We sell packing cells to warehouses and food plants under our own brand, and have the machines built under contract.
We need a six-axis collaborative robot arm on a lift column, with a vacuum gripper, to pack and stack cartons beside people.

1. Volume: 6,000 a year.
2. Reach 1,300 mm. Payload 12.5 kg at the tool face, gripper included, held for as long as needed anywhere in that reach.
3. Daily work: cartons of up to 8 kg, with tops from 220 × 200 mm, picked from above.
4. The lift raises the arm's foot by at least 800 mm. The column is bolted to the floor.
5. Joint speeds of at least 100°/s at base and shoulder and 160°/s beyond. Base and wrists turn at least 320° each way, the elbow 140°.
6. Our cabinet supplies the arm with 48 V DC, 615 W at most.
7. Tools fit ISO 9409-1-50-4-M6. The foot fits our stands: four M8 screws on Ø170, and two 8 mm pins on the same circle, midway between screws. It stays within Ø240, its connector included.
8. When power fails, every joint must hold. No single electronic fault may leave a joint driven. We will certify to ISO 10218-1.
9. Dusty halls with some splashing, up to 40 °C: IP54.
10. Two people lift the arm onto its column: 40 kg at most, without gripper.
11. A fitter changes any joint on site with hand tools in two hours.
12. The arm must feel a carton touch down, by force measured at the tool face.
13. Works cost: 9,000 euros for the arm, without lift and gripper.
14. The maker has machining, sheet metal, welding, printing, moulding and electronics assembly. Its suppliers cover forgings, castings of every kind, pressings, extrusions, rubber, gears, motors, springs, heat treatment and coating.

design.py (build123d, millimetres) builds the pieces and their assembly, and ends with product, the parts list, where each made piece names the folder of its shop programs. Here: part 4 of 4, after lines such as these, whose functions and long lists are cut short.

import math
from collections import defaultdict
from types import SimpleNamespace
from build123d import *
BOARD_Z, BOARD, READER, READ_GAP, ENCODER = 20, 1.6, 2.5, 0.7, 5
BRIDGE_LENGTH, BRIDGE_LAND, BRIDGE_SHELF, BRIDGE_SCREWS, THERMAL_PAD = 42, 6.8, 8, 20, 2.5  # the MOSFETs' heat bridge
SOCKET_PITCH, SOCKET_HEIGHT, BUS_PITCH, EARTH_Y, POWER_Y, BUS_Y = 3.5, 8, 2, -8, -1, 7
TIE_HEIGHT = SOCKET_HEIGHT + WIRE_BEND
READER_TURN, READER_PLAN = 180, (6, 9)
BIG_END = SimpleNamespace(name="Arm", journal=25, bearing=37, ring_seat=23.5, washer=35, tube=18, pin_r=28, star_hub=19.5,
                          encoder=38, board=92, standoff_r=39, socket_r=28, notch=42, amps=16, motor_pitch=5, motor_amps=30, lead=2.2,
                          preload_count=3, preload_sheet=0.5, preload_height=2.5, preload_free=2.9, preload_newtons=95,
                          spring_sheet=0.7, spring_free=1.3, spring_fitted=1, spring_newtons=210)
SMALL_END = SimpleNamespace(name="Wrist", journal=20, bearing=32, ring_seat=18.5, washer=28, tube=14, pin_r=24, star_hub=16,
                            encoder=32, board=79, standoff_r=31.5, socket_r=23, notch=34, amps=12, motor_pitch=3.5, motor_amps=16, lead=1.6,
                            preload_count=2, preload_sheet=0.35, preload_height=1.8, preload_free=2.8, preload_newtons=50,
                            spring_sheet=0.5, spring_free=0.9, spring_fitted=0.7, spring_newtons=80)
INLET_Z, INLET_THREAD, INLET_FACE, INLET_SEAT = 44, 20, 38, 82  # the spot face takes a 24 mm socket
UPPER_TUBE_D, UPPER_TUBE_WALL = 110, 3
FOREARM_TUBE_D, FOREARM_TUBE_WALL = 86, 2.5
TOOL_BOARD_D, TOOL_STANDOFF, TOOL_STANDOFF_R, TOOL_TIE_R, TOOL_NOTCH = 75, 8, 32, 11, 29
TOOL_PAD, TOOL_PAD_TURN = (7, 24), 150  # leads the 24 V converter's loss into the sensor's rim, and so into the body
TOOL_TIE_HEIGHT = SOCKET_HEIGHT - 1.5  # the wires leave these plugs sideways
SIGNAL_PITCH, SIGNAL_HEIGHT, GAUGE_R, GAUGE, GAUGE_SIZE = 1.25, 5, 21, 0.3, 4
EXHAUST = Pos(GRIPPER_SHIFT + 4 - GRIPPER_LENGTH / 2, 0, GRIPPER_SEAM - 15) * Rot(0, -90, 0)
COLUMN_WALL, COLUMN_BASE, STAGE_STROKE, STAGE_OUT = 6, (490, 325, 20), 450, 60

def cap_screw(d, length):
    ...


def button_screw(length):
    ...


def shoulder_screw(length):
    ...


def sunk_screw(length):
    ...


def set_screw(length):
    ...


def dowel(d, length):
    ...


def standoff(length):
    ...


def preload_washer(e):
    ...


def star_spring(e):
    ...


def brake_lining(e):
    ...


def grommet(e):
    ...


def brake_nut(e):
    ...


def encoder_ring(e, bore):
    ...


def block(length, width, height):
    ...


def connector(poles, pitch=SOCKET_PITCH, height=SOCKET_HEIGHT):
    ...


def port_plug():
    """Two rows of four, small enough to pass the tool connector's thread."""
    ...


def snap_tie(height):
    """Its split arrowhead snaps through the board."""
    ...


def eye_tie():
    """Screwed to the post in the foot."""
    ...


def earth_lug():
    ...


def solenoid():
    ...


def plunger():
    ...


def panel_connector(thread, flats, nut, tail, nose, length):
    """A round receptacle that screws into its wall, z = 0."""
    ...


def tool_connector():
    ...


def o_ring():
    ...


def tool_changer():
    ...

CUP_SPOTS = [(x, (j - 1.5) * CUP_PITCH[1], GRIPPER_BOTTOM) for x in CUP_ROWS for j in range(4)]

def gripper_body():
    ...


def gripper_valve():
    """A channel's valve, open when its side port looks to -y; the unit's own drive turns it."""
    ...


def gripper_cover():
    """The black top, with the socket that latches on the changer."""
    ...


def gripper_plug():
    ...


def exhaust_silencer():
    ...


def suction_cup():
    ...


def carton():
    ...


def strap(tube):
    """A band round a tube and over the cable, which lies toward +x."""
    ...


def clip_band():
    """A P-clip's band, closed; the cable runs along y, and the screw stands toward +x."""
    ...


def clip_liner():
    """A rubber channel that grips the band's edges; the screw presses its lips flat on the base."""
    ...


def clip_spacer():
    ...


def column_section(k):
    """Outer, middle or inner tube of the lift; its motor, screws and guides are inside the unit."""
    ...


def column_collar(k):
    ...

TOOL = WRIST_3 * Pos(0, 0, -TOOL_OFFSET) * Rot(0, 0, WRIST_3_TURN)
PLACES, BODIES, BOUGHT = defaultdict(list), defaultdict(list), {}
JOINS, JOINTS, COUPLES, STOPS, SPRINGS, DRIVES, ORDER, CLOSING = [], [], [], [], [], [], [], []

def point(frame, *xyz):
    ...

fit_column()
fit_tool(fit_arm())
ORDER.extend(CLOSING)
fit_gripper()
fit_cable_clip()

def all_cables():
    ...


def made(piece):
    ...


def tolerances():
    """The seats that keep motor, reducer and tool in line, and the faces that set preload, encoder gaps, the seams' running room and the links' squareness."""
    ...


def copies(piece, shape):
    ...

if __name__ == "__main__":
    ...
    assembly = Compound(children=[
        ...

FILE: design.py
        *copies("Arm motor encoder reader", block(*READER_PLAN, READER)),  # Arm motor encoder reader
        *copies("Arm output encoder reader", block(*READER_PLAN, READER)),  # Arm output encoder reader
        *copies("Wrist preload washer", preload_washer(SMALL_END)),  # Wrist preload washer
        *copies("Wrist brake lining", brake_lining(SMALL_END)),  # Wrist brake lining
        *copies("Wrist star spring", star_spring(SMALL_END)),  # Wrist star spring
        *copies("Wrist cable grommet", grommet(SMALL_END)),  # Wrist cable grommet
        *copies("Wrist brake nut, thread lock", brake_nut(SMALL_END)),  # Wrist brake nut, thread lock
        *copies("Wrist motor encoder ring", encoder_ring(SMALL_END, SMALL_END.ring_seat)),  # Wrist motor encoder ring
        *copies("Wrist output encoder ring", encoder_ring(SMALL_END, SMALL_END.tube)),  # Wrist output encoder ring
        *copies("Wrist motor encoder reader", block(*READER_PLAN, READER)),  # Wrist motor encoder reader
        *copies("Wrist output encoder reader", block(*READER_PLAN, READER)),  # Wrist output encoder reader
        *copies("Brake solenoid", solenoid()),  # Brake solenoid
        *copies("Brake solenoid plunger", plunger()),  # Brake solenoid plunger
        *copies("Harness connector", connector(2)),  # Harness connector
        *copies("Bus connector", connector(3, BUS_PITCH)),  # Bus connector
        *copies("Earth connector", connector(1)),  # Earth connector
        *copies("Earth lug", earth_lug()),  # Earth lug
        *copies("Harness tie", snap_tie(TIE_HEIGHT)),  # Harness tie
        *copies("Tool harness tie", snap_tie(TOOL_TIE_HEIGHT)),  # Tool harness tie
        *copies("Foot harness tie", eye_tie()),  # Foot harness tie
        *copies("Arm motor connector", connector(3, BIG_END.motor_pitch)),  # Arm motor connector
        *copies("Motor connector", connector(3)),  # Motor connector
        *copies("Signal connector", connector(10, SIGNAL_PITCH, SIGNAL_HEIGHT)),  # Signal connector
        *copies("Port connector", port_plug()),  # Port connector
        *copies("Thermal pad", block(BRIDGE_LENGTH, BRIDGE_LAND, THERMAL_PAD)),  # Thermal pad
        *copies("Tool thermal pad", block(*TOOL_PAD, TOOL_STANDOFF)),  # Tool thermal pad
        *copies("Base connector", panel_connector(INLET_THREAD, 24, 12, 10, 23, 26)),  # Base connector
        *copies("Column connector", panel_connector(INLET_THREAD, 24, 12, COLUMN_WALL - 0.5, 23, 26)),  # Column connector
        *copies("Tool connector", tool_connector()),  # Tool connector
        *copies("Flange O-ring", o_ring()),  # Flange O-ring
        *copies("Strain gauge", block(GAUGE_SIZE, GAUGE_SIZE, GAUGE)),  # Strain gauge
        *copies("Standoff M3x20", standoff(BOARD_Z)),  # Standoff M3x20
        *copies("Standoff M3x8", standoff(TOOL_STANDOFF)),  # Standoff M3x8
        *copies("Set screw M3x5, thread lock", set_screw(5)),  # Set screw M3x5, thread lock
        *copies("Countersunk screw M3x8, thread lock", sunk_screw(8)),  # Countersunk screw M3x8, thread lock
        *copies("Dowel 8x16", dowel(8, 16)),  # Dowel 8x16
        *copies("Dowel 6x10", dowel(6, 10)),  # Dowel 6x10
        *copies("Cap screw M2.5x8, thread lock", cap_screw(2.5, 8)),  # Cap screw M2.5x8, thread lock
        *copies("Cap screw M3x8, thread lock", cap_screw(3, 8)),  # Cap screw M3x8, thread lock
        *copies("Cap screw M3x12", cap_screw(3, 12)),  # Cap screw M3x12
        *copies("Cap screw M3x14", cap_screw(3, 14)),  # Cap screw M3x14
        *copies("Cap screw M3x20", cap_screw(3, 20)),  # Cap screw M3x20
        *copies("Cap screw M3x25", cap_screw(3, 25)),  # Cap screw M3x25
        *copies("Cap screw M4x6", cap_screw(4, 6)),  # Cap screw M4x6
        *copies("Cap screw M4x10, thread lock", cap_screw(4, 10)),  # Cap screw M4x10, thread lock
        *copies("Cap screw M4x14", cap_screw(4, 14)),  # Cap screw M4x14
        *copies("Cap screw M4x16, thread lock", cap_screw(4, 16)),  # Cap screw M4x16, thread lock
        *copies("Cap screw M4x25", cap_screw(4, 25)),  # Cap screw M4x25
        *copies("Cap screw M4x30", cap_screw(4, 30)),  # Cap screw M4x30
        *copies("Cap screw M5x20, thread lock", cap_screw(5, 20)),  # Cap screw M5x20, thread lock
        *copies("Cap screw M5x30", cap_screw(5, 30)),  # Cap screw M5x30
        *copies("Cap screw M5x35", cap_screw(5, 35)),  # Cap screw M5x35
        *copies("Cap screw M6x12", cap_screw(6, 12)),  # Cap screw M6x12
        *copies("Cap screw M8x35", cap_screw(8, 35)),  # Cap screw M8x35
        *copies("Button screw M3x6", button_screw(6)),  # Button screw M3x6
        *copies("Shoulder screw 4x15", shoulder_screw(15)),  # Shoulder screw 4x15
        *copies("Shoulder screw 4x30", shoulder_screw(30)),  # Shoulder screw 4x30
        *copies("Shoulder screw 4x35", shoulder_screw(35)),  # Shoulder screw 4x35
        *copies("Shoulder screw 4x45", shoulder_screw(45)),  # Shoulder screw 4x45
        *copies("Tool changer", tool_changer()),  # Tool changer
        *copies("Gripper body", gripper_body()),  # Gripper body
        *copies("Gripper cover", gripper_cover()),  # Gripper cover
        *copies("Gripper silencer", exhaust_silencer()),  # Gripper silencer
        *copies("Gripper valve", gripper_valve()),  # Gripper valve
        *copies("Gripper plug", gripper_plug()),  # Gripper plug
        *copies("Suction cup", suction_cup()),  # Suction cup
        *copies("Carton", carton()),  # Carton
        *copies("Upper strap", strap(UPPER_TUBE_D)),  # Upper strap
        *copies("Forearm strap", strap(FOREARM_TUBE_D)),  # Forearm strap
        *copies("P-clip band", clip_band()),  # P-clip band
        *copies("P-clip liner", clip_liner()),  # P-clip liner
        *copies("P-clip spacer", clip_spacer()),  # P-clip spacer
        *copies("Column outer section", column_section(0)),  # Column outer section
        *copies("Column middle section", column_section(1)),  # Column middle section
        *copies("Column inner section", column_section(2)),  # Column inner section
        *copies("Column outer collar", column_collar(0)),  # Column outer collar
        *copies("Column middle collar", column_collar(1)),  # Column middle collar
    ])

    product = {
        "name": "Six-axis collaborative robot arm, 1300 mm reach, on a lift column with a vacuum gripper",
        "yearly": 6000,
        "pieces": {piece: BOUGHT.get(piece) or made(piece) for piece in PLACES},
        "bodies": dict(BODIES),
        "joins": JOINS,
        "joints": JOINTS,
        "couples": COUPLES,
        "stops": STOPS,
        "springs": SPRINGS,
        "drives": DRIVES,
        # The 12.5 kg include the gripper and changer; at the flange's face, stretched out level, they ask about 285 N m of the shoulder and 132 of the elbow
        "tools": [{"on": "Tool flange-1", "at": point(TOOL, 0, 0, 0), "payload_kg": 12.5}],

        # Rails. 48 V, 16 A at most: from the control box through the base connector, then from board to board in the red and black harness wires.
        #   The controller plans its moves within 615 W, so peak torque and top speed never come together.
        #   12 V, 1 A: on every board, from 48 V, off under 36 V; on a drive board a switched branch of it feeds the gate drivers and the brake.
        #   3.3 V, 2 A: on every board, from 12 V, for controller, bus, encoders and gauges.
        #   3.3 V, 0.15 A: from a second step-down converter on each drive board, for the monitor and its reader.
        #   24 V, 2 A: on the tool board, for the tool connector alone, and off until the controller starts it.
        #   Two electronic fuses hold each of its two supply pins to 1.3 A; a tool that takes over 1 A uses both, and two returns.
        # Earth: the green-yellow harness wire runs from the base connector through every board, whose plated screw lands bond it to rear plate and housing,
        #   or to the tool flange; a second one goes to the lug in the foot. Threads and seats are masked from the coats. 0 V is earthed in the control box.
        # Motors: each has a three-phase MOSFET bridge with a thermistor on its joint's board, and three phase leads to that board's motor connector.
        #   At top speed the back EMF between two leads peaks at 38 V at base and shoulder and 36 V elsewhere; with the lasting torque the bridge gives 44 V at most.
        #   The drives limit a phase to 21 A rms at base and shoulder and 15 A at the elbow (30 A plugs), and 6 A at a wrist (16 A plug).
        #   The joints' peak torques take 19.8, 14.1 and 5.3 A; the motors' own peaks are never asked for.
        # Brakes: each solenoid is soldered to its joint's board, between the monitor's high-side switch and the controller's low-side switch;
        #   each processor reads the other's switch back. Without current the spring lifts the pin into the star.
        # Encoders: the motor's reader and one output reader go to the controller; the opposite output reader goes to the monitor.
        # Safety: controller and monitor compare angle, speed and current, and each reports on the bus; either alone takes the torque off and drops the brake.
        # Force sensor: a white lead runs from each beam's two gauges to the tool board's three converters, which read them against a fixed half bridge.
        # Bus: RS-485 in the grey harness pair, ended on the tool board; its screen is earthed by the third pole of every plug.
        # Stop: the button is on the pendant; the control box brakes the motors, then cuts the 48 V, which stops every bridge and drops every brake,
        #   and opens both channels of the column's stop input, which cuts its motor and sets its brake.
        #   The fuse of the 48 V, the braking resistor and the mains are in the control box too
        # Gripper: 24 V, 2 A and its signals come from the control box in the outside cable, a PUR robot cable made to bend and twist.
        #   It hangs free from the upper arm's lower strap and rises with the foot; its service loop ends in the P-clip on the column's base.
        #   Beyond the clip it is drawn only down to the floor
        # Column: 48 V, 6 A, its bus and the two stop channels come from the control box in the lead to its terminal box, likewise
        "cables": all_cables(),
        "order": ORDER,
        "tolerances": tolerances(),
        "show": [
            {"move": {"shoulder": -14, "elbow": -12, "wrist 1": -17}, "seconds": 1.2},
            {"move": {"shoulder": 14, "elbow": 0, "wrist 1": 23, "lift": 60}, "seconds": 1.2},
            {"move": {"base": 100, "wrist 2": 20, "wrist 3": 180, "lift": 160}, "seconds": 2},
            {"move": {"shoulder": -25, "elbow": -5, "wrist 1": -21, "wrist 2": -1, "lift": 230}, "seconds": 1.4},
            {"move": {"base": 0, "shoulder": 0, "elbow": 0, "wrist 1": 0, "wrist 2": 0, "wrist 3": 0, "lift": 140}, "seconds": 1.8},
        ],
        "stands": False,
        "mounted": ["Column outer section-1"],
        # 34.2 kg of arm, 2.6 of gripper and changer, and the column's 86, which is an estimate
        "spec": {"grams": 122800, "volts": 48, "watts": 615, "ip": 54, "mates": [["Tool flange-1", "PCD 50"], ["Foot-1", "PCD 170"]],
                 "flows": [{"of": "air", "bar": -0.6, "in": point(TOOL, CUP_SPOTS[8]), "out": point(TOOL * EXHAUST, 0, 0, 0), "bore": 3}]},
    }
